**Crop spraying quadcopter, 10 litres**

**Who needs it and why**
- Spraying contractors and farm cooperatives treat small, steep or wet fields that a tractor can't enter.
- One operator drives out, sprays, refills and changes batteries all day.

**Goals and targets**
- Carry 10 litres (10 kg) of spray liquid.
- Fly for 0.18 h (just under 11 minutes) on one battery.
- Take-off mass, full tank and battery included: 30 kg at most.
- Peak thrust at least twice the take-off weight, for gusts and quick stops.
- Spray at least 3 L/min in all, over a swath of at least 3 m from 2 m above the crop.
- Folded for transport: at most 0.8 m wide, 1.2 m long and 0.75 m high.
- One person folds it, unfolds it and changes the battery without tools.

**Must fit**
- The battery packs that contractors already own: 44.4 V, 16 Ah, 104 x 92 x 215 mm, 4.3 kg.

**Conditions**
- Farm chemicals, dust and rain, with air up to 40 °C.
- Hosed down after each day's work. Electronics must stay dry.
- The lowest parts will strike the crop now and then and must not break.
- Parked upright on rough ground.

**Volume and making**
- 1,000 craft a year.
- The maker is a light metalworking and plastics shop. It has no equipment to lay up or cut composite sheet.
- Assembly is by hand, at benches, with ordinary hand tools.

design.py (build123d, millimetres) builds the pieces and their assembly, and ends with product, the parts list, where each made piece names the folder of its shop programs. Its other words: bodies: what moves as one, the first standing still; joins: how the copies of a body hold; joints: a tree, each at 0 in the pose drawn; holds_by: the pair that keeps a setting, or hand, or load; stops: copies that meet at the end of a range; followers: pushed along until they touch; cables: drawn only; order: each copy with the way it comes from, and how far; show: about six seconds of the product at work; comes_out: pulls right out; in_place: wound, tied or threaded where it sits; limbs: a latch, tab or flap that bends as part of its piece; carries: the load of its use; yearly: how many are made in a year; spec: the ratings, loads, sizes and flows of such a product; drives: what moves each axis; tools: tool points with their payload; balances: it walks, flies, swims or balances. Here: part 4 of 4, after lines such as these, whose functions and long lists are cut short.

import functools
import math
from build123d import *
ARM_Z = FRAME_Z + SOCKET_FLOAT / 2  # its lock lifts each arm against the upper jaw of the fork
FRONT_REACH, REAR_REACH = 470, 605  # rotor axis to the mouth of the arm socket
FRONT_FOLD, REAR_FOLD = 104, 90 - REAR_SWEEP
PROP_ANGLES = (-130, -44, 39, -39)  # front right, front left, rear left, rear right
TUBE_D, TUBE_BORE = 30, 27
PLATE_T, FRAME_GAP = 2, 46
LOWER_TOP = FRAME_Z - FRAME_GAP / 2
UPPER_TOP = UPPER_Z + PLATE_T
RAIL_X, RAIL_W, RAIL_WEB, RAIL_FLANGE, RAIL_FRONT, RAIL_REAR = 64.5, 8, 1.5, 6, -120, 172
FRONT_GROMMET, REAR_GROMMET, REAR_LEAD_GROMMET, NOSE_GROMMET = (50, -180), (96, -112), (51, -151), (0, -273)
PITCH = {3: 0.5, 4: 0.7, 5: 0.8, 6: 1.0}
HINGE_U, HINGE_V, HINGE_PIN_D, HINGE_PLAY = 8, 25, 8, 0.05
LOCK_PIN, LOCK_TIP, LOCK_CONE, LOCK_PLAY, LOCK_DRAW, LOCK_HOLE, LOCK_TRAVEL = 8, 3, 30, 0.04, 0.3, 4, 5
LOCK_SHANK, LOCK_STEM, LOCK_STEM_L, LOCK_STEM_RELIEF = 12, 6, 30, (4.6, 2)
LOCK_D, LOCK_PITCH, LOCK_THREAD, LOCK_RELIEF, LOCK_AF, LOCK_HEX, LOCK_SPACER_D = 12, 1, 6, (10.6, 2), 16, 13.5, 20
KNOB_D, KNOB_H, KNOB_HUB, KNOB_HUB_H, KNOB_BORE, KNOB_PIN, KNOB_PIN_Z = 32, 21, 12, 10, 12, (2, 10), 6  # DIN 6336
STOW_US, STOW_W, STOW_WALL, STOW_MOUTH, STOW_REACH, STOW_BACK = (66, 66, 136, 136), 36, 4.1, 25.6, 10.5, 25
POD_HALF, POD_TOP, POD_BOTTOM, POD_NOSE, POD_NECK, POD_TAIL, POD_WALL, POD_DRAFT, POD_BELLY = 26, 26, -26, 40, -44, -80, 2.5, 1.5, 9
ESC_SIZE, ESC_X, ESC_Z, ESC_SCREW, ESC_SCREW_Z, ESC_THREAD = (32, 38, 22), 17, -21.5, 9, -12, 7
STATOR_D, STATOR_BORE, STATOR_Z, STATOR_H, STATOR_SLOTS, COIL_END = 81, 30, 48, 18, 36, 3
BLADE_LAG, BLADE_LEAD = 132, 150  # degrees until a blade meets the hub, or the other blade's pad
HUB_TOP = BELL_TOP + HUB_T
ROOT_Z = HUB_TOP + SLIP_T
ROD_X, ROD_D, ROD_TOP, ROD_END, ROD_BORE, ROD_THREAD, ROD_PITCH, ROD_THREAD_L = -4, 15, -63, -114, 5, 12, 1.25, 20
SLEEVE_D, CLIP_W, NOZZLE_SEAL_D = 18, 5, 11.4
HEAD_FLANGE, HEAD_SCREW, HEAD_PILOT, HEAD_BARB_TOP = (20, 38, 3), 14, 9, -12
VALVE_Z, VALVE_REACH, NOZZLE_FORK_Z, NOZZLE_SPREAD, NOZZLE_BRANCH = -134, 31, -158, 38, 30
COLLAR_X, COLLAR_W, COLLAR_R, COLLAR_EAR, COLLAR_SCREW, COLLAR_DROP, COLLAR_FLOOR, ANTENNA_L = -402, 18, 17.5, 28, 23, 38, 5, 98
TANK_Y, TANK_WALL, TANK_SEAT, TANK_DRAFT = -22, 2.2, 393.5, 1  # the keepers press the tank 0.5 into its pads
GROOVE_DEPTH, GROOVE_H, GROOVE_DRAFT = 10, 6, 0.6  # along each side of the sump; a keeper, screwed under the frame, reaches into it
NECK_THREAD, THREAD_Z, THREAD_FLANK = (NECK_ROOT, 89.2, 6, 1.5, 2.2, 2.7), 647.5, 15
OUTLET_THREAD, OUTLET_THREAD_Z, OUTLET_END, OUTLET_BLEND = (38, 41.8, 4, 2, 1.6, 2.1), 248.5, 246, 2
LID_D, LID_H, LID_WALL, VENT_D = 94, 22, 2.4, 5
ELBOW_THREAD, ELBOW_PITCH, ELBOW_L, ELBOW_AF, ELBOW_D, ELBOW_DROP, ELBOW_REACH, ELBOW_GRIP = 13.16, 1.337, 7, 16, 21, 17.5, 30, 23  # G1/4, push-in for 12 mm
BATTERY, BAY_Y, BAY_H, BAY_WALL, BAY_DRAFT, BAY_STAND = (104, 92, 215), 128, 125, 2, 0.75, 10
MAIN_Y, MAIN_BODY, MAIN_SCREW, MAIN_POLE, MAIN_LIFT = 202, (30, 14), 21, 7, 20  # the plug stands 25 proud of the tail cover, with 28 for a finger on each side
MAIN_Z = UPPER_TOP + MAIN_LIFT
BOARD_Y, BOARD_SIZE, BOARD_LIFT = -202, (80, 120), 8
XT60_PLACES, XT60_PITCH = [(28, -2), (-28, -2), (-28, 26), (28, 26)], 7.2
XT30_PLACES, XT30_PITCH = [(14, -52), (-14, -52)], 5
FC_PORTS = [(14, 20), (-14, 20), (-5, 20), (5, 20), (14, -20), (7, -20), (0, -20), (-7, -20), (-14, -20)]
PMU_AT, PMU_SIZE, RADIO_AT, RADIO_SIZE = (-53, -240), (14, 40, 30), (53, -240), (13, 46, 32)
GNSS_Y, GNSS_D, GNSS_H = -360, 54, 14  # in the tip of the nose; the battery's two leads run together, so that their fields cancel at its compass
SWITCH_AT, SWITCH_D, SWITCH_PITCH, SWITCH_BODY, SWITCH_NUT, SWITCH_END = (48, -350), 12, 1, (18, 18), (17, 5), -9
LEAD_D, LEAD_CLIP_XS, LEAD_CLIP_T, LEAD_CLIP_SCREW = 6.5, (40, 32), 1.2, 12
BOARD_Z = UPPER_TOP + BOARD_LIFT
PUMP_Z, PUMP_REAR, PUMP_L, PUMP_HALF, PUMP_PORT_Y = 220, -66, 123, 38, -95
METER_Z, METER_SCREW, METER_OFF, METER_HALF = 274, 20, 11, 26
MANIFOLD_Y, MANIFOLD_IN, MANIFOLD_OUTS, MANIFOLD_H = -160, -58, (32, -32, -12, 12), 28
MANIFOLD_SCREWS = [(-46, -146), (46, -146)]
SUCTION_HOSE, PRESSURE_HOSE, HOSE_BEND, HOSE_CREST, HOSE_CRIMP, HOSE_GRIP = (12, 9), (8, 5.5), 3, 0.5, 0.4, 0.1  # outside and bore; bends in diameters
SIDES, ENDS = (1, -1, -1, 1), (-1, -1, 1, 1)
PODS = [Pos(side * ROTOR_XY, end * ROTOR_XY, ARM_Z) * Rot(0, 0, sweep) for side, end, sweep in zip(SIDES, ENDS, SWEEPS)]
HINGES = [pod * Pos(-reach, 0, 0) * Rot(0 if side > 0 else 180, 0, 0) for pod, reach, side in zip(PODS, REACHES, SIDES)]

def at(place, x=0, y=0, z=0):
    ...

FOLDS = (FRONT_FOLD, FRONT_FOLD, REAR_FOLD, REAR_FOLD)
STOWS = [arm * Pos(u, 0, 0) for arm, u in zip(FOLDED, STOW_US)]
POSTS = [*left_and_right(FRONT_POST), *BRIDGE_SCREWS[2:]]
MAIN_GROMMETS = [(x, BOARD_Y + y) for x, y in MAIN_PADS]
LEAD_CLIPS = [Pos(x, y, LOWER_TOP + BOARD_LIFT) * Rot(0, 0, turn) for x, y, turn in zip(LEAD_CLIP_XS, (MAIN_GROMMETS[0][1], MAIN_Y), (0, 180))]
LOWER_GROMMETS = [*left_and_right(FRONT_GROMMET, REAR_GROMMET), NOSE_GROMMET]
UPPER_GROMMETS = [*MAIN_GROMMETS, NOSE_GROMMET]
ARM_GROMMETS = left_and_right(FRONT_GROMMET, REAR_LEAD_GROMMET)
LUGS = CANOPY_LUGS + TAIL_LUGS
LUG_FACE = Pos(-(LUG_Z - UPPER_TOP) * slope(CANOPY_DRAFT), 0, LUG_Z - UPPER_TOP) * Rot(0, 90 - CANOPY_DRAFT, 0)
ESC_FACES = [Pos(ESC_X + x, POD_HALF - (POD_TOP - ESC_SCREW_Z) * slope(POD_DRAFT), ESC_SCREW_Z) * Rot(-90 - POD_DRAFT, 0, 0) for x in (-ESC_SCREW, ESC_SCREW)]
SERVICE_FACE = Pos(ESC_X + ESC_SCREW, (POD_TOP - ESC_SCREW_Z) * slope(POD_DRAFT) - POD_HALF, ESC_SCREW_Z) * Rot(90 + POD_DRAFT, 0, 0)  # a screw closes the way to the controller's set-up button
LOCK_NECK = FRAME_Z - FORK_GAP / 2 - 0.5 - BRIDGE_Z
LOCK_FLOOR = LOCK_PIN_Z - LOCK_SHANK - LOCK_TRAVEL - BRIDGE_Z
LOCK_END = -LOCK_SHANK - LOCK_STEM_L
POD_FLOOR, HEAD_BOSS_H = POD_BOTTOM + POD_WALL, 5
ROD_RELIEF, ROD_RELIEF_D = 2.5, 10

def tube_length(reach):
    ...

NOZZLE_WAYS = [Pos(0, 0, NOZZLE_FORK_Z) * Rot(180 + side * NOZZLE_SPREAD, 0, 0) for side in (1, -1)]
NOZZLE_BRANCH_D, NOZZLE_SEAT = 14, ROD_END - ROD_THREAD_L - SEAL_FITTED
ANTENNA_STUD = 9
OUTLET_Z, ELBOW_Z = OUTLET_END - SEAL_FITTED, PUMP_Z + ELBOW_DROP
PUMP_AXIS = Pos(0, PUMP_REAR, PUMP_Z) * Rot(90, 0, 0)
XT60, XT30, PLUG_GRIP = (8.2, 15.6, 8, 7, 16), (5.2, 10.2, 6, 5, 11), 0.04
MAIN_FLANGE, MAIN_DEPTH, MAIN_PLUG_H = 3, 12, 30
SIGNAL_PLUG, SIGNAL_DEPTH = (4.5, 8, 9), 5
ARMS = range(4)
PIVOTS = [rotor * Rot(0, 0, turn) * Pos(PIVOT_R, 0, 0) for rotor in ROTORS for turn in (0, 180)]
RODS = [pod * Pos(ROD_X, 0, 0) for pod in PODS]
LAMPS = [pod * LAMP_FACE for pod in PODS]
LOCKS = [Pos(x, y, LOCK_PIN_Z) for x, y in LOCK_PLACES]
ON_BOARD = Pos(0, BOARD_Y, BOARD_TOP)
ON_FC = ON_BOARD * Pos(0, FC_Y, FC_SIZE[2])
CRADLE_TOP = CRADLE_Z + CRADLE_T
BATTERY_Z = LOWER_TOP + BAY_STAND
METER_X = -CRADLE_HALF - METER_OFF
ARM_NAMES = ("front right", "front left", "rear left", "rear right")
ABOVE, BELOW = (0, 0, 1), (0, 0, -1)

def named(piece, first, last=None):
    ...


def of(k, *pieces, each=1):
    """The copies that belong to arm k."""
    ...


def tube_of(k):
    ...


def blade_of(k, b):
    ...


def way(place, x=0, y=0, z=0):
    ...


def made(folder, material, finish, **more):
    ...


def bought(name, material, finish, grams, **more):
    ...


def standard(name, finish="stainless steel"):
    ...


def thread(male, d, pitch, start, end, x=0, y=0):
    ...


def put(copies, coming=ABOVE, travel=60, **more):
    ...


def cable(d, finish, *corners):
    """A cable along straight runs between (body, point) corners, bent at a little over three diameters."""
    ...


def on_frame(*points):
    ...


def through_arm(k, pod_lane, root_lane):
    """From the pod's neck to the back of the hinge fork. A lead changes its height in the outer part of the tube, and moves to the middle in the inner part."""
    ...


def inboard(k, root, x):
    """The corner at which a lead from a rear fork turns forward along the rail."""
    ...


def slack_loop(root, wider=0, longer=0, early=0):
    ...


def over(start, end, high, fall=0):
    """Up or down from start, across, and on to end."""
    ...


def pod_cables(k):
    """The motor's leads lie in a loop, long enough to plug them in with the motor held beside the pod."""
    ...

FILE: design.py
def arm_cables(k):
    arm, side, pod, runs = f"{ARM_NAMES[k]} arm", SIDES[k], PODS[k], pod_cables(k)
    esc = ESC_X - ESC_SIZE[0] / 2

    def forward(root, lane, x, y):
        """From a rear fork along the rail, and inboard to its place in the grommet."""
        turn, (x, y) = inboard(k, root, lane), (side * (REAR_LEAD_GROMMET[0] + x), REAR_LEAD_GROMMET[1] + y)
        return [turn, (turn[0], y, turn[2]), (x, y, turn[2])]

    for pole, finish in ((1, "red silicone"), (-1, "black silicone")):
        lane = (6.5 * pole * side * ENDS[k], -6.5)
        inside, root = through_arm(k, lane, (2.4 * pole * ENDS[k], 3))
        plug = at(ON_BOARD, XT60_PLACES[k][0], XT60_PLACES[k][1] + pole * XT60_PITCH / 2, XT60[2] + XT60[4])
        path = slack_loop(root, -2.4 * pole) if k < 2 else forward(root, 84.5 - 2.4 * pole, -1.7 * pole, 2.3 * pole)
        runs.append(cable(4.5, finish, (arm, at(pod, esc, *lane)), *inside, *on_frame(*path, *over(path[-1], plug, 437.5))))
    lane = (7 * side, -2)
    inside, root = through_arm(k, lane, (0, 7.5))
    plug = at(ON_FC, *FC_PORTS[k], SIGNAL_PLUG[2] - SIGNAL_DEPTH)
    path = slack_loop(root, early=3.5) if k < 2 else forward(root, 84.5, 3, 3)
    runs.append(cable(2.5, "grey plastic", (arm, at(pod, esc, *lane)), *inside, *on_frame(*path, *over(path[-1], plug, 427 if k < 2 else 443))))
    inside, root = through_arm(k, (0, 7), (0, -6))
    port = (MANIFOLD_OUTS[k], MANIFOLD_Y, CRADLE_TOP + MANIFOLD_H)
    if k < 2:
        path = slack_loop(root, longer=4)
        path += [(*path[-1][:2], 322), (*port[:2], 292), port]
    else:
        path = [inboard(k, root, REAR_GROMMET[0]), (side * REAR_GROMMET[0], REAR_GROMMET[1], ARM_Z - 6)]
        path += over(path[-1], port, 300)
    runs.append(cable(6, "clear", (arm, at(RODS[k], z=POD_FLOOR + 0.5)), (arm, at(RODS[k], z=7)), *inside, *on_frame(*path)))
    if k >= 2:
        x, y, low = side * (REAR_GROMMET[0] + 4.5), REAR_GROMMET[1], LOWER_TOP + 3.5
        rise, entry = (NOSE_GROMMET[0] + 1 + 1.5 * side, NOSE_GROMMET[1] - 3.8 + 0.5 * side), (RADIO_AT[0], RADIO_AT[1] - RADIO_SIZE[1] / 2, UPPER_TOP + 16 - 3 * side)
        runs.append(cable(1.8, "black plastic", *[(arm, at(pod, u, 0, z)) for u, z in ((COLLAR_X, ANTENNA_STUD - COLLAR_DROP), (COLLAR_X, -23), (90 - REAR_REACH, -23), (30 - REAR_REACH, -62))],
                          *on_frame(at(pod, -REAR_REACH - 25, 0, -34), (x, y, ARM_Z - 34), (x, y, low + 4), (side * 88, -126, low), (side * 16, -126, low), (side * 16, rise[1], low), (*rise, low),
                                    (*rise, entry[2]), (entry[0], rise[1], entry[2]), entry)))
    return runs


def body_cables():
    runs, nose = [], lambda x, y, z: (NOSE_GROMMET[0] + x, NOSE_GROMMET[1] + y, z)
    ports = [at(ON_FC, x, y, SIGNAL_PLUG[2] - SIGNAL_DEPTH) for x, y in FC_PORTS[4:]]
    pump_end, outlet, beside = PUMP_REAR - PUMP_L, BATTERY_Z + BATTERY[2] - 25, RAIL_X + RAIL_WEB + LEAD_D / 2 + 0.3
    for side, finish, pad in zip((1, -1), ("red silicone", "black silicone"), MAIN_GROMMETS):
        x, duct = side * MAIN_POLE, at(LEAD_CLIPS[0], z=LEAD_CLIP_T + LEAD_D + side * LEAD_D / 2)[2]
        runs.append(cable(LEAD_D, finish, *on_frame((x, BAY_Y + BATTERY[1] / 2 + 2, outlet), (x, MAIN_Y, outlet), (x, MAIN_Y, MAIN_Z + MAIN_FLANGE + MAIN_PLUG_H))))
        runs.append(cable(LEAD_D, finish, *on_frame((x, MAIN_Y, MAIN_Z - MAIN_DEPTH), (x, MAIN_Y, duct), (44, MAIN_Y, duct), (beside, 184, duct), (beside, pad[1], duct), (*pad, duct), (*pad, BOARD_Z))))
        pump, module = [at(ON_BOARD, u + side * XT30_PITCH / 2, v, XT30[2] + XT30[4]) for u, v in XT30_PLACES]
        x, y, z = nose(3 + side, 1.8 - 1.4 * side, 328)
        runs.append(cable(2.2, finish, *on_frame(pump, *over(pump, (x, y, z), 423.5), (3 + 1.5 * side, pump_end - 14, z), (3 + 1.5 * side, pump_end - 14, PUMP_Z), (3 + 1.5 * side, pump_end, PUMP_Z))))
        runs.append(cable(2.2, finish, *on_frame(module, *over(module, (PMU_AT[0] - 2.5 * side, PMU_AT[1] - 12, UPPER_TOP + PMU_SIZE[2]), 428.5 + 1.5 * side))))
    signal = lambda port, end, high, *more, fall=0: cable(2.5, "grey plastic", *on_frame(port, *over(port, end, high, fall), *more))
    runs += [
        signal(ports[0], (RADIO_AT[0], RADIO_AT[1] + 10, UPPER_TOP + RADIO_SIZE[2]), 430),
        signal(ports[1], nose(-1, 3.4, 323), 426.5, (-1, pump_end - 20, 323), (-1, pump_end - 20, PUMP_Z - 8), (-1, pump_end, PUMP_Z - 8)),
        signal(ports[2], nose(-3.6, 1.4, 328), 427.5, (-40, -200, 328), (METER_X - 4, -185, 300), (METER_X - 4, -150, METER_Z + 9), (METER_X - 4, PUMP_PORT_Y - 11, METER_Z + 9), fall=5.5),
        signal(ports[3], nose(-4, -1.8, 368), 426.5, (-4, GNSS_Y + 12, 368), (-4, GNSS_Y + 12, LOWER_TOP + GNSS_H)),
        signal(ports[4], (PMU_AT[0], PMU_AT[1] + 10, UPPER_TOP + PMU_SIZE[2]), 428),
        signal((*SWITCH_AT, LOWER_TOP + SWITCH_BODY[1]), (12, GNSS_Y + 8, LOWER_TOP + GNSS_H), 368.5),
    ]
    return runs


def arm_bodies(k):
    name = ARM_NAMES[k]
    arm = [tube_of(k), *of(k, "Arm socket", "Tube screw", "Pod", "Pod cap", "Motor controller", "Service screw", "Motor plug", "Lamp plug", "Lens gasket", "Lamp board", "Lens"), *of(k + 4, "Lead bush", "Tube screw"),
           *of(k, "Motor base", "Motor grommet", "Stator pin", "Stator", "Wave washer", "Rod head", "Arm hose clip", "Rod sleeve", "Rod", "Nozzle seal", "Nozzle body"),
           *of(k, "Socket screw", "Controller screw", "Lens screw", "Bearing outer ring", "Rod screw", "Sleeve clip", "Nozzle cap", each=2), *of(k, "Pod screw", "Motor screw", each=4),
           *(of(k - 2, "Antenna collar", "Collar screw", "Collar nut", "Antenna", "Antenna nut") if k >= 2 else [])]
    rotor = [*of(k, "Shaft", "Bearing spacer", "Shaft washer", "Shaft screw", "Bell", "Magnet ring", "Hub", "Top bar"),
             *of(k, "Bearing inner ring", "Blade pad", "Pivot sleeve", "Pivot washer", "Pivot screw", each=2), *of(k, "Hub screw", "Slip washer", "Disc spring", each=4)]
    return {f"{name} lock": of(k, "Lock pin", "Lock ring", "Lock knob", "Knob pin"), f"{name} arm": arm, f"{name} rotor": rotor, **{f"{name} blade {b + 1}": [blade_of(k, b)] for b in (0, 1)}}


def stowed(k):
    """The turn of the rotor and of its blades that points them at the nose once the arm is folded."""
    turn = (-SIDES[k] * FOLDS[k] - PROP_ANGLES[k]) % 360 - 180
    return {f"{ARM_NAMES[k]} rotor": turn, f"{ARM_NAMES[k]} blade 1": 90, f"{ARM_NAMES[k]} blade 2": -90}


UNLOCKED = 360 * LOCK_TRAVEL / PITCH[LOCK_STEM]


def arm_joints(k):
    name, lock = ARM_NAMES[k], {f"{ARM_NAMES[k]} lock": UNLOCKED}
    behind = {f"{ARM_NAMES[3 - k]} lock": UNLOCKED, **stowed(3 - k), f"{ARM_NAMES[3 - k]} fold": REAR_FOLD} if k < 2 else {}
    return [
        {"name": f"{name} lock", "type": "screw", "on": "frame", "moves": f"{name} lock", "at": at(LOCKS[k]), "axis": BELOW, "pitch": PITCH[LOCK_STEM], "range": [0, UNLOCKED],
         "holds_by": of(k, "Lock ring", "Lock body")},
        {"name": f"{name} fold", "type": "hinge", "on": "frame", "moves": f"{name} arm", "at": at(HINGES[k], HINGE_U, HINGE_V), "axis": (0, 0, SIDES[k]), "range": [0, FOLDS[k]],
         "after": {**behind, **stowed(k), **lock}, "holds_by": of(k, "Lock pin", "Arm socket")},
        {"name": f"{name} rotor", "type": "hinge", "on": f"{name} arm", "moves": f"{name} rotor", "at": at(PODS[k], z=STATOR_Z), "axis": ABOVE},
        *[{"name": f"{name} blade {b + 1}", "type": "hinge", "on": f"{name} rotor", "moves": f"{name} blade {b + 1}", "at": at(PIVOTS[2 * k + b], z=ROOT_Z), "axis": ABOVE,
           "range": [-BLADE_LAG, BLADE_LEAD] if k % 2 else [-BLADE_LEAD, BLADE_LAG], "holds_by": [f"Slip washer-{4 * k + 2 * b + 2}", blade_of(k, b)]} for b in (0, 1)],
    ]


def clip_jaws(k):
    """Each jaw of a stowage clip bends about the place where it leaves the stem."""
    outer = TUBE_D / 2 + STOW_WALL
    return [{"name": f"{ARM_NAMES[k]} clip jaw {n}", "of": f"Stowage clip-{k + 1}", "box": [[-STOW_W, -outer, min(side * STOW_WALL, side * (outer + 1))], [STOW_W, outer + 1, max(side * STOW_WALL, side * (outer + 1))]],
             "at": at(STOWS[k], 0, (TUBE_D + STOW_WALL) / 2, side * STOW_WALL), "axis": way(STOWS[k], -side), "range": [0, 7]} for n, side in ((1, 1), (2, -1))]


def arm_joins(k):
    one = lambda piece: f"{piece}-{k + 1}"
    return [
        [one("Arm socket"), tube_of(k), "clamp"], [one("Pod cap"), tube_of(k), "clamp"], [one("Pod"), tube_of(k), "clamp"],
        [one("Motor grommet"), one("Motor base"), "snap"], [one("Stator pin"), one("Motor base"), "press"], [one("Stator"), one("Motor base"), "glue"],
        [one("Shaft"), one("Bell"), "press"], [one("Magnet ring"), one("Bell"), "glue"],
        *[[ring, one("Motor base"), join] for ring, join in zip(of(k, "Bearing outer ring", each=2), ("press", "glue"))], *[[ring, one("Shaft"), "press"] for ring in of(k, "Bearing inner ring", each=2)],
        *[[sleeve, one("Hub"), "press"] for sleeve in of(k, "Pivot sleeve", each=2)],
        [one("Rod sleeve"), one("Rod head"), "press"], [one("Rod sleeve"), one("Rod"), "press"], *[[clip, one("Rod sleeve"), "clamp"] for clip in of(k, "Sleeve clip", each=2)],
        *[[f"Fork dowel-{n + 1}", one("Hinge fork"), "press"] for n in (k, k + 4)], [one("Lead bush"), one("Hinge fork"), "press"], [f"Lead bush-{k + 5}", tube_of(k), "press"],
        [one("Knob pin"), one("Lock pin"), "press"], [one("Arm power socket"), "Power board-1", "solder"],
        # Plugs, held by their sprung contacts
        [one("Arm power plug"), one("Arm power socket"), "press"], [one("Motor plug"), one("Motor controller"), "press"], [one("Lamp plug"), one("Motor controller"), "press"],
        *([[f"Antenna collar-{k - 1}", tube_of(k), "clamp"]] if k >= 2 else []),
    ]


def arm_order(k):
    name, out, back, lamp = ARM_NAMES[k], way(PODS[k], 1), way(PODS[k], -1), way(LAMPS[k], z=1)
    inner, outer = of(k, "Bearing inner ring", each=2), of(k, "Bearing outer ring", each=2)
    group = lambda part, *steps: {"group": f"{name} {part}", "steps": list(steps)}
    whole = lambda part: [f"@{name} {part}"]
    collar = [put(of(k - 2, "Antenna collar"), back, 220), put(of(k - 2, "Collar screw")), put(of(k - 2, "Collar nut"), BELOW), put(of(k - 2, "Antenna nut"), out, 20),
              put(of(k - 2, "Antenna"), BELOW)] if k >= 2 else []
    return [
        # No force passes through the balls: the upper bearing is pressed on by its inner ring, the lower one in by its outer ring, and its inner ring is backed from below as the shaft enters.
        group("bell", {"put": of(k, "Bell")}, put(of(k, "Shaft")), put(of(k, "Magnet ring"), BELOW), put([inner[1], outer[1]], BELOW), put(of(k, "Bearing spacer"), BELOW)),
        group("motor", {"put": of(k, "Motor base")}, put(of(k, "Motor grommet")), put([inner[0], outer[0]], BELOW), put(of(k, "Stator pin"), back, 20), put(of(k, "Stator")),
              put(of(k, "Wave washer")), put(whole("bell")), put(of(k, "Shaft washer"), BELOW), put(of(k, "Shaft screw"), BELOW)),
        group("nozzle", {"put": [*of(k, "Nozzle body"), *of(k, "Nozzle cap", each=2)]}, put(of(k, "Nozzle seal"))),
        group("pod", {"put": of(k, "Pod")}, put(of(k, "Lens gasket"), lamp), put(of(k, "Lamp board"), lamp), put(of(k, "Lens"), lamp),
              {"put": of(k, "Lens screw", each=2), "path": [way(LAMPS[k], z=-20), (0, 0, 60)]}, put(of(k, "Motor controller")),
              *[put([screw], way(PODS[k] * face, z=1), 20) for screw, face in zip(of(k, "Controller screw", each=2), ESC_FACES)], put(of(k, "Service screw"), way(PODS[k] * SERVICE_FACE, z=1), 20),
              put(of(k, "Rod head"), BELOW), put(of(k, "Rod screw", each=2), BELOW), put(of(k, "Arm hose clip", "Lamp plug", "Motor plug")), put(whole("motor")), put(of(k, "Motor screw", each=4), BELOW),
              put(of(k, "Rod sleeve"), BELOW), put(of(k, "Sleeve clip", each=2), BELOW), put(of(k, "Rod"), BELOW), put(whole("nozzle"), BELOW)),
        group("arm", {"put": [tube_of(k)]}, *collar, put(of(k, "Arm socket"), back), put(of(k, "Tube screw"), way(HINGES[k], y=-1), 30), put(of(k, "Socket screw", each=2), way(HINGES[k], z=1)),
              put(of(k + 4, "Lead bush"), back, 30), put(whole("pod"), out), put(of(k + 4, "Tube screw"), BELOW), put(of(k, "Pod cap")), put(of(k, "Pod screw", each=4), BELOW)),
        put(whole("arm"), out, 120), put(of(k, "Hinge pin")), put(of(k, "Hinge screw"), BELOW, 20),
        group("lock pin", {"put": of(k, "Lock pin")}, put(of(k, "Lock ring"), travel=20)),
        group("lock", {"put": of(k, "Lock body")}, put(whole("lock pin")), *([put(of(k - 2, "Lock spacer"))] if k >= 2 else [])), put(whole("lock"), BELOW),
        put(of(k, "Lock knob"), BELOW, 30), put(of(k, "Knob pin"), (-SIDES[k], 0, 0), 20),
    ]


def fork_order(k):
    steps = [{"put": of(k, "Hinge fork")}, put(of(k, "Fork dowel"), BELOW, 20), put(of(k + 4, "Fork dowel"), travel=20), put(of(k, "Lead bush"), way(HINGES[k], -1), 30)]
    return [{"group": f"{ARM_NAMES[k]} fork", "steps": steps}, put([f"@{ARM_NAMES[k]} fork"])]


def propeller_order(k):
    washers, springs, name = of(k, "Slip washer", each=4), of(k, "Disc spring", each=4), f"{ARM_NAMES[k]} propeller"
    steps = [{"put": of(k, "Hub")}, put(of(k, "Pivot sleeve", each=2)), put(washers[::2]), put([blade_of(k, 0), blade_of(k, 1)]), put(washers[1::2]), put(of(k, "Blade pad", each=2)), put(of(k, "Top bar")),
             put(springs[::2]), put(springs[1::2]), put(of(k, "Pivot washer", each=2)), put(of(k, "Pivot screw", each=2))]
    return [{"group": name, "steps": steps}, put([f"@{name}"]), put(of(k, "Hub screw", each=4))]


def skid_order(n, skid):
    return [{"group": f"skid {n}", "steps": [{"put": [skid]}, {"put": [f"Skid sleeve-{n}"], "along": skid}, {"put": [f"Skid sleeve-{n + 2}"], "along": skid}]}, put([f"@skid {n}"], BELOW)]


def everywhere(joint, value):
    return {f"{name} {joint}": value for name in ARM_NAMES}


def spinning(turns):
    return {**{f"{name} rotor": (1 if k % 2 else -1) * 360 * turns + (stowed(k)[f"{name} rotor"] if turns > 8 else 0) for k, name in enumerate(ARM_NAMES)}, "pump": 360 * turns}


ALU, PLATE_ALU, ANODISED, BLACK = "aluminium 6061-T6", "aluminium 7075-T6", "black anodised", "black plastic"
PUMP, NOZZLE = "brushless motor 44 V 60 W with controller and diaphragm pump head, 5 L/min, 0.35 MPa, IP67", "twin flat fan spray nozzle 110-015 with strainer, anti-drip valve and bayonet caps"
TUBE_ENDS = "ends drilled and sealed with epoxy lacquer"  # which keeps the carbon off the aluminium
SWITCH = "sealed toggle switch with locking lever, M12 x 1 bush, nut and potted lead, IP67"
MOTOR = "frameless outrunner motor 8118, 100 KV, 36 slots, 42 poles, 44 V, 2.4 N m, 5 N m peak"

product = {
    "name": "Crop spraying quadcopter, 10 litres",
    "yearly": 1000,
    "balances": True,
    "pieces": {
        "Lower plate": made("lower_plate", PLATE_ALU, ANODISED),
        "Upper plate": made("upper_plate", PLATE_ALU, ANODISED),
        "Side rail": made("side_rail", "aluminium 6063-T6", ANODISED),
        "Post": made("post", ALU, ANODISED),
        "Stowage clip": made("stowage_clip", "acetal (POM)", BLACK),
        "Hinge fork": made("hinge_fork", ALU, ANODISED, threads=[thread(False, LOCK_D, LOCK_PITCH, -FRAME_GAP / 2, FRAME_GAP / 2, HINGE_U, -HINGE_V)]),
        "Hinge pin": made("hinge_pin", "stainless steel 420", "stainless steel"),
        "Arm socket": made("arm_socket", ALU, ANODISED),
        "Lock body": made("lock_body", "stainless steel 303", "stainless steel",
                          threads=[thread(True, LOCK_D, LOCK_PITCH, LOCK_NECK, LOCK_NECK - LOCK_THREAD), thread(False, LOCK_STEM, PITCH[LOCK_STEM], -LOCK_HEX, LOCK_FLOOR)]),
        "Lock pin": made("lock_pin", "stainless steel 303", "stainless steel", threads=[thread(True, LOCK_STEM, PITCH[LOCK_STEM], LOCK_END, -LOCK_SHANK - LOCK_STEM_RELIEF[1])]),
        "Lock spacer": made("lock_spacer", ALU, ANODISED),
        "Pod": made("pod", "aluminium A380", "black paint"),
        "Pod cap": made("pod_cap", "aluminium A380", "black paint"),
        "Lens": made("lens", "PC", "clear"),
        "Lens gasket": made("lens_gasket", "silicone", "white rubber"),
        "Lamp board": made("lamp_board", "FR4", "white plastic"),
        "Motor base": made("motor_base", "aluminium A380", "black paint"),
        "Bell": made("bell", ALU, ANODISED),
        "Shaft": made("shaft", "stainless steel 303", "stainless steel"),
        "Bearing spacer": made("bearing_spacer", ALU, "aluminium"),
        "Hub": made("hub", ALU, ANODISED),
        "Top bar": made("top_bar", ALU, ANODISED),
        "Pivot sleeve": made("pivot_sleeve", "stainless steel 303", "stainless steel"),
        "Blade pad": made("blade_pad", ALU, ANODISED),
        "Slip washer": made("slip_washer", "acetal (POM)", BLACK),
        "Blade CW": made("blade_cw", "PA6-GF30", "#4a4d5a plastic"),
        "Blade CCW": made("blade_ccw", "PA6-GF30", "#4a4d5a plastic"),
        "Rod head": made("rod_head", "PA6-GF30", BLACK),
        "Rod sleeve": made("rod_sleeve", "silicone", "black rubber"),
        "Rod": made("rod", "acetal (POM)", BLACK, threads=[thread(True, ROD_THREAD, ROD_PITCH, ROD_END - ROD_RELIEF, ROD_END - ROD_THREAD_L)]),
        "Antenna collar": made("antenna_collar", "PA6", BLACK),
        "Right skid": made("skid_right", ALU, "black paint"),
        "Left skid": made("skid_left", ALU, "black paint"),
        "Skid sleeve": made("skid_sleeve", "rubber EPDM", "black rubber"),
        "Skid clamp": made("skid_clamp", ALU, ANODISED),
        "Skid bridge": made("skid_bridge", PLATE_ALU, ANODISED),
        "Power board": made("power_board", "FR4", BLACK),
        "Bay cover": made("bay_cover", "PC-ABS V0", BLACK),
        "Bay gasket": made("bay_gasket", "foam", "black rubber"),  # closed-cell EPDM
        "Battery bay": made("battery_bay", "PA6-GF30 V0", BLACK),
        "Pump cradle": made("pump_cradle", "aluminium 5052-H32", ANODISED),
        "Tank": made("tank", "HDPE", "#eceef2 plastic"),
        "Tank keeper": made("tank_keeper", ALU, ANODISED),
        "Nozzle seal": made("nozzle_seal", "rubber EPDM", "black rubber"),
        "Filler seal": made("filler_seal", "foam", "black rubber"),  # closed-cell EPDM
        "Canopy": made("canopy", "ASA", "#ee7d22 plastic"),
        "Tail cover": made("tail_cover", "ASA", "#ee7d22 plastic"),
        "Cover lug": made("cover_lug", "aluminium 6063-T6", ANODISED),
        "Front tube": bought(f"carbon fibre tube 30 x 27, {tube_length(FRONT_REACH)} long, {TUBE_ENDS}", "carbon fibre", "#24252b plastic", 89),
        "Rear tube": bought(f"carbon fibre tube 30 x 27, {tube_length(REAR_REACH)} long, {TUBE_ENDS}", "carbon fibre", "#24252b plastic", 117),
        "Stator": bought(MOTOR, "electrical steel and copper", "copper", 340),
        "Magnet ring": bought(MOTOR, "steel and NdFeB", "black paint", 135),
        "Motor controller": bought("potted field-oriented motor controller 44 V 80 A with 5 V lamp output, IP67", "aluminium and resin", "dark grey plastic", 70,
                                   threads=[{"male": False, "d": 3, "pitch": PITCH[3], "from": at(face, z=-POD_WALL), "to": at(face, z=-POD_WALL - ESC_THREAD)} for face in ESC_FACES]),
        "Bearing outer ring": {"bought": "BEARING 6901"},
        "Bearing inner ring": {"bought": "BEARING 6901"},
        "Wave washer": bought("wave spring washer for bearing 6901, 23.6 x 19.5 x 0.3, 35 N", "spring steel", "bright steel", 0.33, flexible=True),
        "Lock ring": {"bought": "ORING 5.5x1.5", "material": "rubber EPDM", "finish": "black rubber"},
        "Lock knob": bought("star knob 32, M6 threaded bush, DIN 6336", "PA6-GF30", BLACK, 11.1, threads=[thread(False, LOCK_STEM, PITCH[LOCK_STEM], 0, KNOB_BORE + 1)]),
        "Knob pin": bought("slotted spring pin ISO 8752 2 x 10, heavy duty, stainless", "stainless spring steel 301", "stainless steel", 0.15, flexible=True),
        "Lead bush": bought("nylon cable bush for a 27 mm hole, bore 22", "PA6", BLACK, 2.9),
        "Nozzle body": bought(NOZZLE, "acetal (POM)", BLACK, 32, threads=[thread(False, ROD_THREAD, ROD_PITCH, ROD_END, NOZZLE_SEAT)]),
        "Nozzle cap": bought(NOZZLE, "acetal (POM)", "#f05a32 plastic", 5),
        **{name: bought(f"stepless ear hose clip {size}, {CLIP_W} wide", "stainless steel 304", finish, grams) for name, size, finish, grams in (
            ("Sleeve clip", 18.5, "blackened steel", 1.5), ("Suction hose clip", 14, "stainless steel", 1.1), ("Pressure hose clip", 9.5, "stainless steel", 0.8), ("Arm hose clip", 7, "stainless steel", 0.6))},
        **{name: bought(f"polyurethane hose {size[0]} x {size[1]}, {long} long", "TPU", "clear", grams, flexible=True) for name, size, long, grams in (
            ("Suction hose", SUCTION_HOSE, 175, 10.3), ("Pump hose", PRESSURE_HOSE, 80, 2.5), ("Meter hose", PRESSURE_HOSE, 150, 4.7))},
        "Lead clip": bought("nylon P-clip 13 mm, 10 wide, M3, black", "PA6", BLACK, 1, flexible=True),
        "Filler cap": bought("canister screw cap S 88 x 6 with a 5 mm vent hole, PP", "PP", "#eceef2 plastic", 29),
        "Vent valve": bought("duckbill air valve for a 5 mm hole, 5 L/min at 10 mbar", "silicone", "white rubber", 0.2),
        "Antenna": bought("whip antenna 2.4 GHz with M6 stud and coaxial lead", "TPU", BLACK, 10, threads=[thread(True, 6, PITCH[6], 0, ANTENNA_STUD)]),
        "Grommet": bought("rubber grommet for a 16 mm hole, bore 12, flange 20, 2 mm panel", "rubber", "black rubber", 1.2, flexible=True),
        "Arm grommet": bought("rubber grommet for a 22 mm hole, bore 18, flange 26, 2 mm panel", "rubber", "black rubber", 1.7, flexible=True),
        "Motor grommet": bought("rubber grommet for a 12 mm hole, 12 x 8, 3 mm panel", "rubber", "black rubber", 1.03, flexible=True),
        "Tank pad": {"bought": "FOOT 20x5"},
        "Edge trim": bought("rubber U-channel edging for a 2 mm panel, 540 long", "rubber EPDM", "black rubber", 11),
        "Tank outlet": bought("flanged suction strainer for an S 41 x 4 union, G1/4 inside", "PP", BLACK, 9,
                              threads=[thread(False, ELBOW_THREAD, ELBOW_PITCH, ELBOW_Z - OUTLET_Z, ELBOW_Z - OUTLET_Z + ELBOW_L + 2)]),
        "Outlet seal": bought("flat seal 38 x 26 x 2, EPDM", "rubber EPDM", "black rubber", 1.4),
        "Outlet nut": bought("ribbed union nut S 41 x 4, PP", "PP", BLACK, 10),
        "Outlet elbow": bought("push-in elbow G1/4 with O-ring, 12 mm tube, swivelling, acetal", "acetal (POM)", BLACK, 14, threads=[thread(True, ELBOW_THREAD, ELBOW_PITCH, 0, ELBOW_L)]),
        "Pump": bought(PUMP, "PA6-GF30 and aluminium", BLACK, 308),
        "Pump rotor": bought(PUMP, "steel", "steel", 80),
        "Flow meter": bought("turbine flow meter 5 V, 0.3 to 6 L/min, hose 8 mm", "acetal (POM)", BLACK, 25),
        "Manifold": bought("push-in manifold, one 8 mm to four 6 mm, with brass inserts M4", "PBT-GF30", BLACK, 40, threads=[thread(False, 4, PITCH[4], 0, 7, x, y - MANIFOLD_Y) for x, y in MANIFOLD_SCREWS]),
        "Battery": bought("lithium polymer battery 12S 44.4 V 16 Ah 15C with protection board, 150 A slow fuse and thermistor", "PC-ABS V0", "dark grey plastic", 4300),
        "Battery strap": bought("hook and loop battery strap 25 mm", "fabric", "black fabric", 20, flexible=True),
        "Main socket": bought("anti-spark panel socket with 8 mm contacts, 110 A, 300 A in bursts", "PA6 V0", BLACK, 22),
        "Main plug": bought("anti-spark plug with 8 mm contacts, 110 A, 300 A in bursts", "PA6 V0", BLACK, 22),
        "Arm power socket": bought("XT60 board socket, 60 A", "PA6 V0", "yellow plastic", 4),
        "Arm power plug": bought("XT60 plug, 60 A", "PA6 V0", "yellow plastic", 4),
        "Small power socket": bought("XT30 board socket, 15 A", "PA6 V0", "yellow plastic", 1),
        "Small power plug": bought("XT30 plug, 15 A", "PA6 V0", "yellow plastic", 1),
        "Signal plug": bought("keyed signal plug, 4 ways", "PA6 V0", "white plastic", 0.4),
        "Motor plug": bought("MR60 plug, 3 poles, 60 A", "PA6 V0", "yellow plastic", 4.5),
        "Lamp plug": bought("keyed plug, 2 ways, 1 A", "PA6 V0", "white plastic", 0.3),
        "Bay vent": bought("self-adhesive venting membrane 10 mm, polyester-backed, IP67", "PET", "white plastic", 0.03),
        "Main socket spacer": bought("aluminium round spacer M3 x 20, plain, outside 6", "aluminium", "plain aluminium", 1.09),
        "Flight controller": bought("spraying flight controller 5 V 3 W with gyros, accelerometers, barometer, CAN port and motor lockout", "aluminium 6061-T6", "dark grey paint", 60),
        "Power module": bought("power module 44 V to 5 V 3 A with voltage sensing", "aluminium 6061-T6", "dark grey paint", 35),
        "Receiver": bought("radio receiver 2.4 GHz 5 V, two antennas", "ABS", BLACK, 20),
        "Satellite antenna": bought("GNSS antenna with compass and switch input 5 V, CAN bus, IP67", "ABS", BLACK, 40),
        "Motor switch": bought(SWITCH, "PA6-GF30", BLACK, 10, threads=[thread(True, SWITCH_D, SWITCH_PITCH, 0, SWITCH_END)]),
        "Switch nut": bought(SWITCH, "PA6-GF30", BLACK, 0.9, threads=[thread(False, SWITCH_D, SWITCH_PITCH, 0, SWITCH_NUT[1])]),
        "Standoff": bought("hexagon standoff M3 x 8, female-female, 5.5 across flats, brass", "brass", "brass", 1.4, threads=[thread(False, 3, PITCH[3], end, BOARD_LIFT / 2) for end in (0, BOARD_LIFT)]),
        "Shaft washer": bought("thick washer DIN 7349 M5, 15 x 2, stainless", "stainless steel 304", "stainless steel", 2.4),
        "Disc spring": bought("disc spring DIN 2093 C, 16 x 8.2 x 0.4, 154 N, stainless", "stainless spring steel 301", "stainless steel", 0.47, flexible=True),
        **{name: standard("ISO7380 M4x8") for name in ("Rail screw", "Post screw", "Fork screw", "Hinge screw", "Tube screw", "Manifold screw")},
        **{name: standard("ISO7380 M4x10") for name in ("Cradle screw", "Keeper screw")},
        **{name: standard("ISO7380 M3x8") for name in ("Controller screw", "Bay cover screw")},
        **{name: standard("ISO7380 M3x6") for name in ("Lug screw", "Cover screw", "Lead clip screw")},
        **{name: standard("ISO4762 M4x16") for name in ("Motor screw", "Pod screw", "Pump screw")},
        **{name: standard("ISO7380 M3x5") for name in ("Standoff screw", "Board screw", "Service screw")},
        **{name: standard("ISO10511 M3") for name in ("Collar nut", "Main socket nut", "Meter nut")},
        **{name: standard("ISO10511 M4") for name in ("Skid nut", "Pump nut")},
        "Rod screw": standard("ISO7380 M3x10"),
        "Meter screw": standard("ISO7380 M3x12"),
        "Hub screw": standard("ISO4762 M4x12"),
        "Main socket screw": standard("ISO7380 M3x30"),
        "Bay cover nut": {**standard("CLINCH M3"), "material": "stainless steel 17-4PH"},  # the hardened kind, for sheet up to 90 HRB
        "Bridge screw": standard("ISO7380 M4x14"),
        "Socket screw": standard("ISO7380 M4x35"),
        "Skid bolt": standard("ISO7380 M4x40"),
        "Shaft screw": standard("ISO7380 M5x10"),
        "Pivot screw": standard("ISO4762 M5x25"),
        "Stator pin": standard("ISO2338 3x6"),
        "Fork dowel": standard("ISO2338 5x8"),
        "Pivot washer": standard("ISO7089 M5"),
        "Antenna nut": standard("ISO4035 M6"),
        "Collar screw": standard("ISO4762 M3x14"),
        "Lens screw": standard("TAPPING 2.9x13"),
        "Bay screw": standard("TAPPING 3.5x9.5"),
    },
    "bodies": {"frame": ["Lower plate-1"], **{name: copies for k in ARMS for name, copies in arm_bodies(k).items()}, "pump rotor": ["Pump rotor-1"], "filler cap": ["Filler cap-1", "Filler seal-1", "Vent valve-1"]},

    "joins": [
        *[join for k in ARMS for join in arm_joins(k)],
        *[[f"Skid sleeve-{n}", "Right skid-1" if n % 2 else "Left skid-1", "press"] for n in range(1, 5)],
        *[[f"Grommet-{n + 1}", "Lower plate-1" if n < len(LOWER_GROMMETS) else "Upper plate-1", "snap"] for n in range(len(LOWER_GROMMETS + UPPER_GROMMETS))],
        *[[grommet, "Upper plate-1", "snap"] for grommet in named("Arm grommet", 1, len(ARM_GROMMETS))],
        ["Edge trim-1", "Upper plate-1", "snap"], ["Lead bush-9", "Upper plate-1", "press"], *[[nut, "Upper plate-1", "press"] for nut in named("Bay cover nut", 1, 4)],
        *[[stuck, "Upper plate-1", "glue"] for stuck in (*named("Tank pad", 1, 4), "Bay vent-1", "Bay gasket-1")],
        *[[f"Small power socket-{n}", "Power board-1", "solder"] for n in (1, 2)],
        # Plugs, held by their sprung contacts or latches
        *[[plug, "Flight controller-1", "press"] for plug in named("Signal plug", 1, len(FC_PORTS))],
        *[[f"Small power plug-{n}", f"Small power socket-{n}", "press"] for n in (1, 2)], ["Main plug-1", "Main socket-1", "press"],
        ["Flight controller-1", "Power board-1", "glue"], ["Power module-1", "Upper plate-1", "glue"], ["Receiver-1", "Upper plate-1", "glue"], ["Satellite antenna-1", "Lower plate-1", "glue"],
        ["Battery strap-1", "Battery-1", "tie"], ["Battery strap-1", "Lower plate-1", "tie"],  # drawn tight and closed by its hooks
        ["Filler seal-1", "Filler cap-1", "press"], ["Vent valve-1", "Filler cap-1", "snap"],
        *[[hose, port, "press"] for hose, *ports in (("Suction hose-1", "Outlet elbow-1", "Pump-1"), ("Pump hose-1", "Pump-1", "Flow meter-1"), ("Meter hose-1", "Flow meter-1", "Manifold-1")) for port in ports],
        ["Suction hose clip-1", "Suction hose-1", "clamp"], *[[clip, hose, "clamp"] for clip, hose in zip(named("Pressure hose clip", 1, 3), ("Pump hose-1", "Pump hose-1", "Meter hose-1"))],
    ],
    "joints": [
        *[joint for k in ARMS for joint in arm_joints(k)],
        {"name": "pump", "type": "hinge", "on": "frame", "moves": "pump rotor", "at": at(PUMP_AXIS, z=66), "axis": (0, 1, 0)},
        {"name": "filler cap", "type": "screw", "on": "frame", "moves": "filler cap", "at": (0, TANK_Y, THREAD_Z), "axis": ABOVE, "pitch": NECK_THREAD[2], "range": [0, 360 * NECK_THREAD[3] + 90],
         "comes_out": True, "holds_by": ["Filler seal-1", "Tank-1"]},
    ],
    "stops": [
        *[{"joint": f"{ARM_NAMES[k]} fold", "at": 0, "between": of(k, "Arm socket", "Hinge fork")} for k in ARMS],
        *[{"joint": f"{ARM_NAMES[k]} fold", "at": FRONT_FOLD, "between": of(k, "Arm socket", "Hinge fork")} for k in (0, 1)],
        *[{"joint": f"{ARM_NAMES[k]} fold", "at": REAR_FOLD, "between": [tube_of(k), f"Stowage clip-{k + 1}"]} for k in (2, 3)],
        *[{"joint": f"{ARM_NAMES[k]} lock", "at": end, "between": of(k, "Lock pin", piece)} for k in ARMS for end, piece in ((0, "Arm socket"), (UNLOCKED, "Lock body"))],
    ],
    "limbs": [jaw for k in ARMS for jaw in clip_jaws(k)],
    "followers": [{"joint": jaw["name"], "between": [jaw["name"], tube_of(k)], "toward": -1} for k in ARMS for jaw in clip_jaws(k)],
    "drives": [
        *[{"joint": f"{ARM_NAMES[k]} rotor", "by": of(k, "Stator", "Magnet ring"), "rated": 2.4, "peak": 5, "speed": 26400} for k in ARMS],
        {"joint": "pump", "by": ["Pump-1", "Pump rotor-1"], "rated": 0.15, "peak": 0.3, "speed": 18000},
    ],
    "tools": [{"on": "Tank-1", "at": [0, TANK_Y, 450], "payload_kg": 10}],
    "carries": [{"on": ["Tank-1"], "newtons": 230}],  # 10 litres at full thrust, 2.3 g
    # Rails and what hangs on them:
    #   44.4 V, 70 A in hover and 215 A in bursts: battery with its fuse, main plug (the isolator; the pilot disarms by radio, and the motor switch holds the motors off on the ground), two 8 AWG leads together along the right rail, power board.
    #   44.4 V, 17 A in hover and 53 A peak to each motor controller: XT60, two 12 AWG leads through fork and tube; three phase leads on an MR60 plug from there to the stator.
    #   44.4 V, 1.4 A to the pump and 0.5 A to the power module: XT30, each behind a 3 A fuse on the power board.
    #   5 V, 3 A from the power module: flight controller, and through its ports the receiver, the satellite antenna and the flow meter.
    #   5 V, 60 mA from each motor controller: its lamp board, on a plug.
    #   Pulse leads from the flight controller to the four motor controllers and the pump; coaxial leads from the two antennas to the receiver.
    #   The rotors have no brakes or encoders: each controller reads its rotor's angle from the windings.
    #   Liquid: tank, strainer, 12 mm hose, pump, 8 mm hose, flow meter, manifold, one 6 mm hose through each arm, rod, nozzle: 3.7 L/min at 2 bar.
    "cables": [*[run for k in ARMS for run in arm_cables(k)], *body_cables()],
    # Screws into metal go in with medium threadlocker; the cover screws have a nylon patch, since threadlocker cracks ASA. Both boards are varnished before their plugs go on.
    "order": [
        {"put": ["Lower plate-1"]},
        put(named("Grommet", 1, len(LOWER_GROMMETS)), travel=20),
        put(named("Side rail", 1, 2)), put(named("Rail screw", 1, 4), BELOW),
        *[step for k in ARMS for step in fork_order(k)], put(named("Fork screw", 1, 14), BELOW),
        put(named("Post", 1, len(POSTS))), put(named("Post screw", 1, 2), BELOW), put(named("Stowage clip", 1, 4)),
        put(named("Skid bridge", 1, 2), BELOW), put(named("Bridge screw", 1, 4), BELOW),
        put(named("Standoff", 5, 6)), put(named("Standoff screw", 5, 6), BELOW), put(named("Lead clip", 1, 2)), put(named("Lead clip screw", 1, 2)),
        {"group": "pump hose", "steps": [{"put": ["Pump hose-1"]}, put(["Pressure hose clip-1"], (1, 0, 0), 15), put(["Pressure hose clip-2"], travel=15)]},
        {"group": "meter hose", "steps": [{"put": ["Meter hose-1"]}, put(["Pressure hose clip-3"], BELOW, 15)]},
        {"group": "meter", "steps": [{"put": ["Flow meter-1"]}, put(["@pump hose"], BELOW, 30), put(["@meter hose"], travel=60), put(["Manifold-1"], BELOW, 30)]},
        {"group": "cradle", "steps": [{"put": ["Pump cradle-1"]}, put(["Pump-1", "Pump rotor-1"], BELOW), put(named("Pump screw", 1, 4), BELOW), put(named("Pump nut", 1, 4)),
                                      put(["@meter"], (-1, 0, 0), 140), put(named("Manifold screw", 1, 2), BELOW), put(named("Meter screw", 1, 2), (-1, 0, 0)),
                                      {"put": named("Meter nut", 1, 2), "path": [(15, 0, 0), (0, 0, 90)]}]},
        put(["@cradle"], BELOW), put(named("Cradle screw", 1, 4), BELOW, 20),
        put(["Battery bay-1"]), put(named("Bay screw", 1, 4), BELOW),
        put(named("Skid bolt", 1, 8)), put(named("Skid clamp", 1, 4), BELOW), *skid_order(1, "Right skid-1"), *skid_order(2, "Left skid-1"),
        put(named("Skid clamp", 5, 8), BELOW, 30), put(named("Skid nut", 1, 8), BELOW, 30),
        *[step for k in ARMS for step in arm_order(k)],
        put(["Satellite antenna-1"]), put(["Motor switch-1"]), put(["Switch nut-1"], BELOW),
        {"group": "board", "steps": [{"put": ["Power board-1"]}, put([*named("Arm power socket", 1, 4), *named("Small power socket", 1, 2)]), put(["Flight controller-1"])]},
        {"group": "deck", "steps": [{"put": ["Upper plate-1"]}, put(named("Bay cover nut", 1, 4), BELOW), put(named("Cover lug", 1, len(LUGS))), put(named("Lug screw", 1, len(LUGS)), BELOW),
                                    put([*named("Grommet", len(LOWER_GROMMETS) + 1, len(LOWER_GROMMETS + UPPER_GROMMETS)), "Lead bush-9", "Edge trim-1", "Bay vent-1"], travel=20),
                                    put(named("Arm grommet", 1, len(ARM_GROMMETS)), travel=20),
                                    put(named("Main socket spacer", 1, 2)), put(["Main socket-1"]), put(named("Main socket screw", 1, 2)), put(named("Main socket nut", 1, 2), BELOW),
                                    put(named("Standoff", 1, 4)), put(named("Standoff screw", 1, 4), BELOW), put(["@board"]), put(named("Board screw", 1, 4)), put(named("Tank pad", 1, 4))]},
        put(["@deck"], travel=150), put([*named("Rail screw", 5, 16), *named("Fork screw", 15, 30), *named("Post screw", 3, 6)]),
        put(["Power module-1", "Receiver-1"]), put([*named("Arm power plug", 1, 4), *named("Small power plug", 1, 2), *named("Signal plug", 1, len(FC_PORTS))]),
        put(["Bay gasket-1"]), put(["Bay cover-1"], travel=100), put(named("Bay cover screw", 1, 4)),
        put(["Tank-1"], travel=280),
        *[{"put": [f"Tank keeper-{n}"], "path": [(side * (GROOVE_DEPTH + 0.5), 0, 0), (0, 0, -40)]} for n, side in ((1, 1), (2, -1))], put(named("Keeper screw", 1, 4), BELOW, 20),
        {"group": "outlet", "steps": [{"put": ["Tank outlet-1"]}, put(["Outlet seal-1"]), put(["Outlet nut-1"], BELOW), put(["Outlet elbow-1"], BELOW)]},
        put(["@outlet"], BELOW, 50, lead=OUTLET_THREAD[2], at=(0, TANK_Y, OUTLET_THREAD_Z)),
        {"group": "suction", "steps": [{"put": ["Suction hose-1"]}, put(["Suction hose clip-1"], (-1, 0, 0), 15)]}, put(["@suction"], (1, 0, 0), 40),
        {"group": "cap", "steps": [{"put": ["Filler cap-1"]}, put(["Filler seal-1"], BELOW, 30), put(["Vent valve-1"], travel=20)]},
        put(["@cap"], travel=LID_H, lead=NECK_THREAD[2], at=(0, TANK_Y, THREAD_Z)),
        put(["Canopy-1", "Tail cover-1"], travel=150), *[put([f"Cover screw-{n + 1}"], way(lug * LUG_FACE, z=1), 20) for n, lug in enumerate(LUGS)],
        put(["Battery-1"], travel=250), {"put": ["Battery strap-1"], "in_place": "threaded"}, put(["Main plug-1"]),
        *[step for k in ARMS for step in propeller_order(k)],
    ],
    "show": [
        {"move": spinning(1), "seconds": 0.8},
        {"light": True, "move": spinning(8), "seconds": 2.4, "steady": True},
        {"move": spinning(9), "seconds": 0.8},
        {"move": {**everywhere("blade 1", 90), **everywhere("blade 2", -90), **everywhere("lock", UNLOCKED)}, "seconds": 0.8},
        {"move": {f"{name} fold": REAR_FOLD for name in ARM_NAMES[2:]}, "seconds": 0.7},
        {"move": {f"{name} fold": FRONT_FOLD for name in ARM_NAMES[:2]}, "seconds": 1.0},
    ],
    "spec": {
        "grams": 14300,
        "volts": 44.4, "watts": 3100, "run_hours": 0.18,
        "flows": [{"of": "water", "bar": 0, "in": [0, TANK_Y, THREAD_Z], "out": [ELBOW_REACH - 2, TANK_Y, PUMP_Z], "bore": 3},
                  {"of": "water", "bar": 3.5, "in": at(RODS[0], z=HEAD_BARB_TOP - 1), "out": at(RODS[0] * NOZZLE_WAYS[0], z=NOZZLE_BRANCH + 6), "bore": 2}],
        "loads": [{"on": f"Hub-{k + 1}", "newtons": 147, "way": ABOVE, "at": at(PODS[k], z=HUB_TOP)} for k in (0, 3)],
    },
}
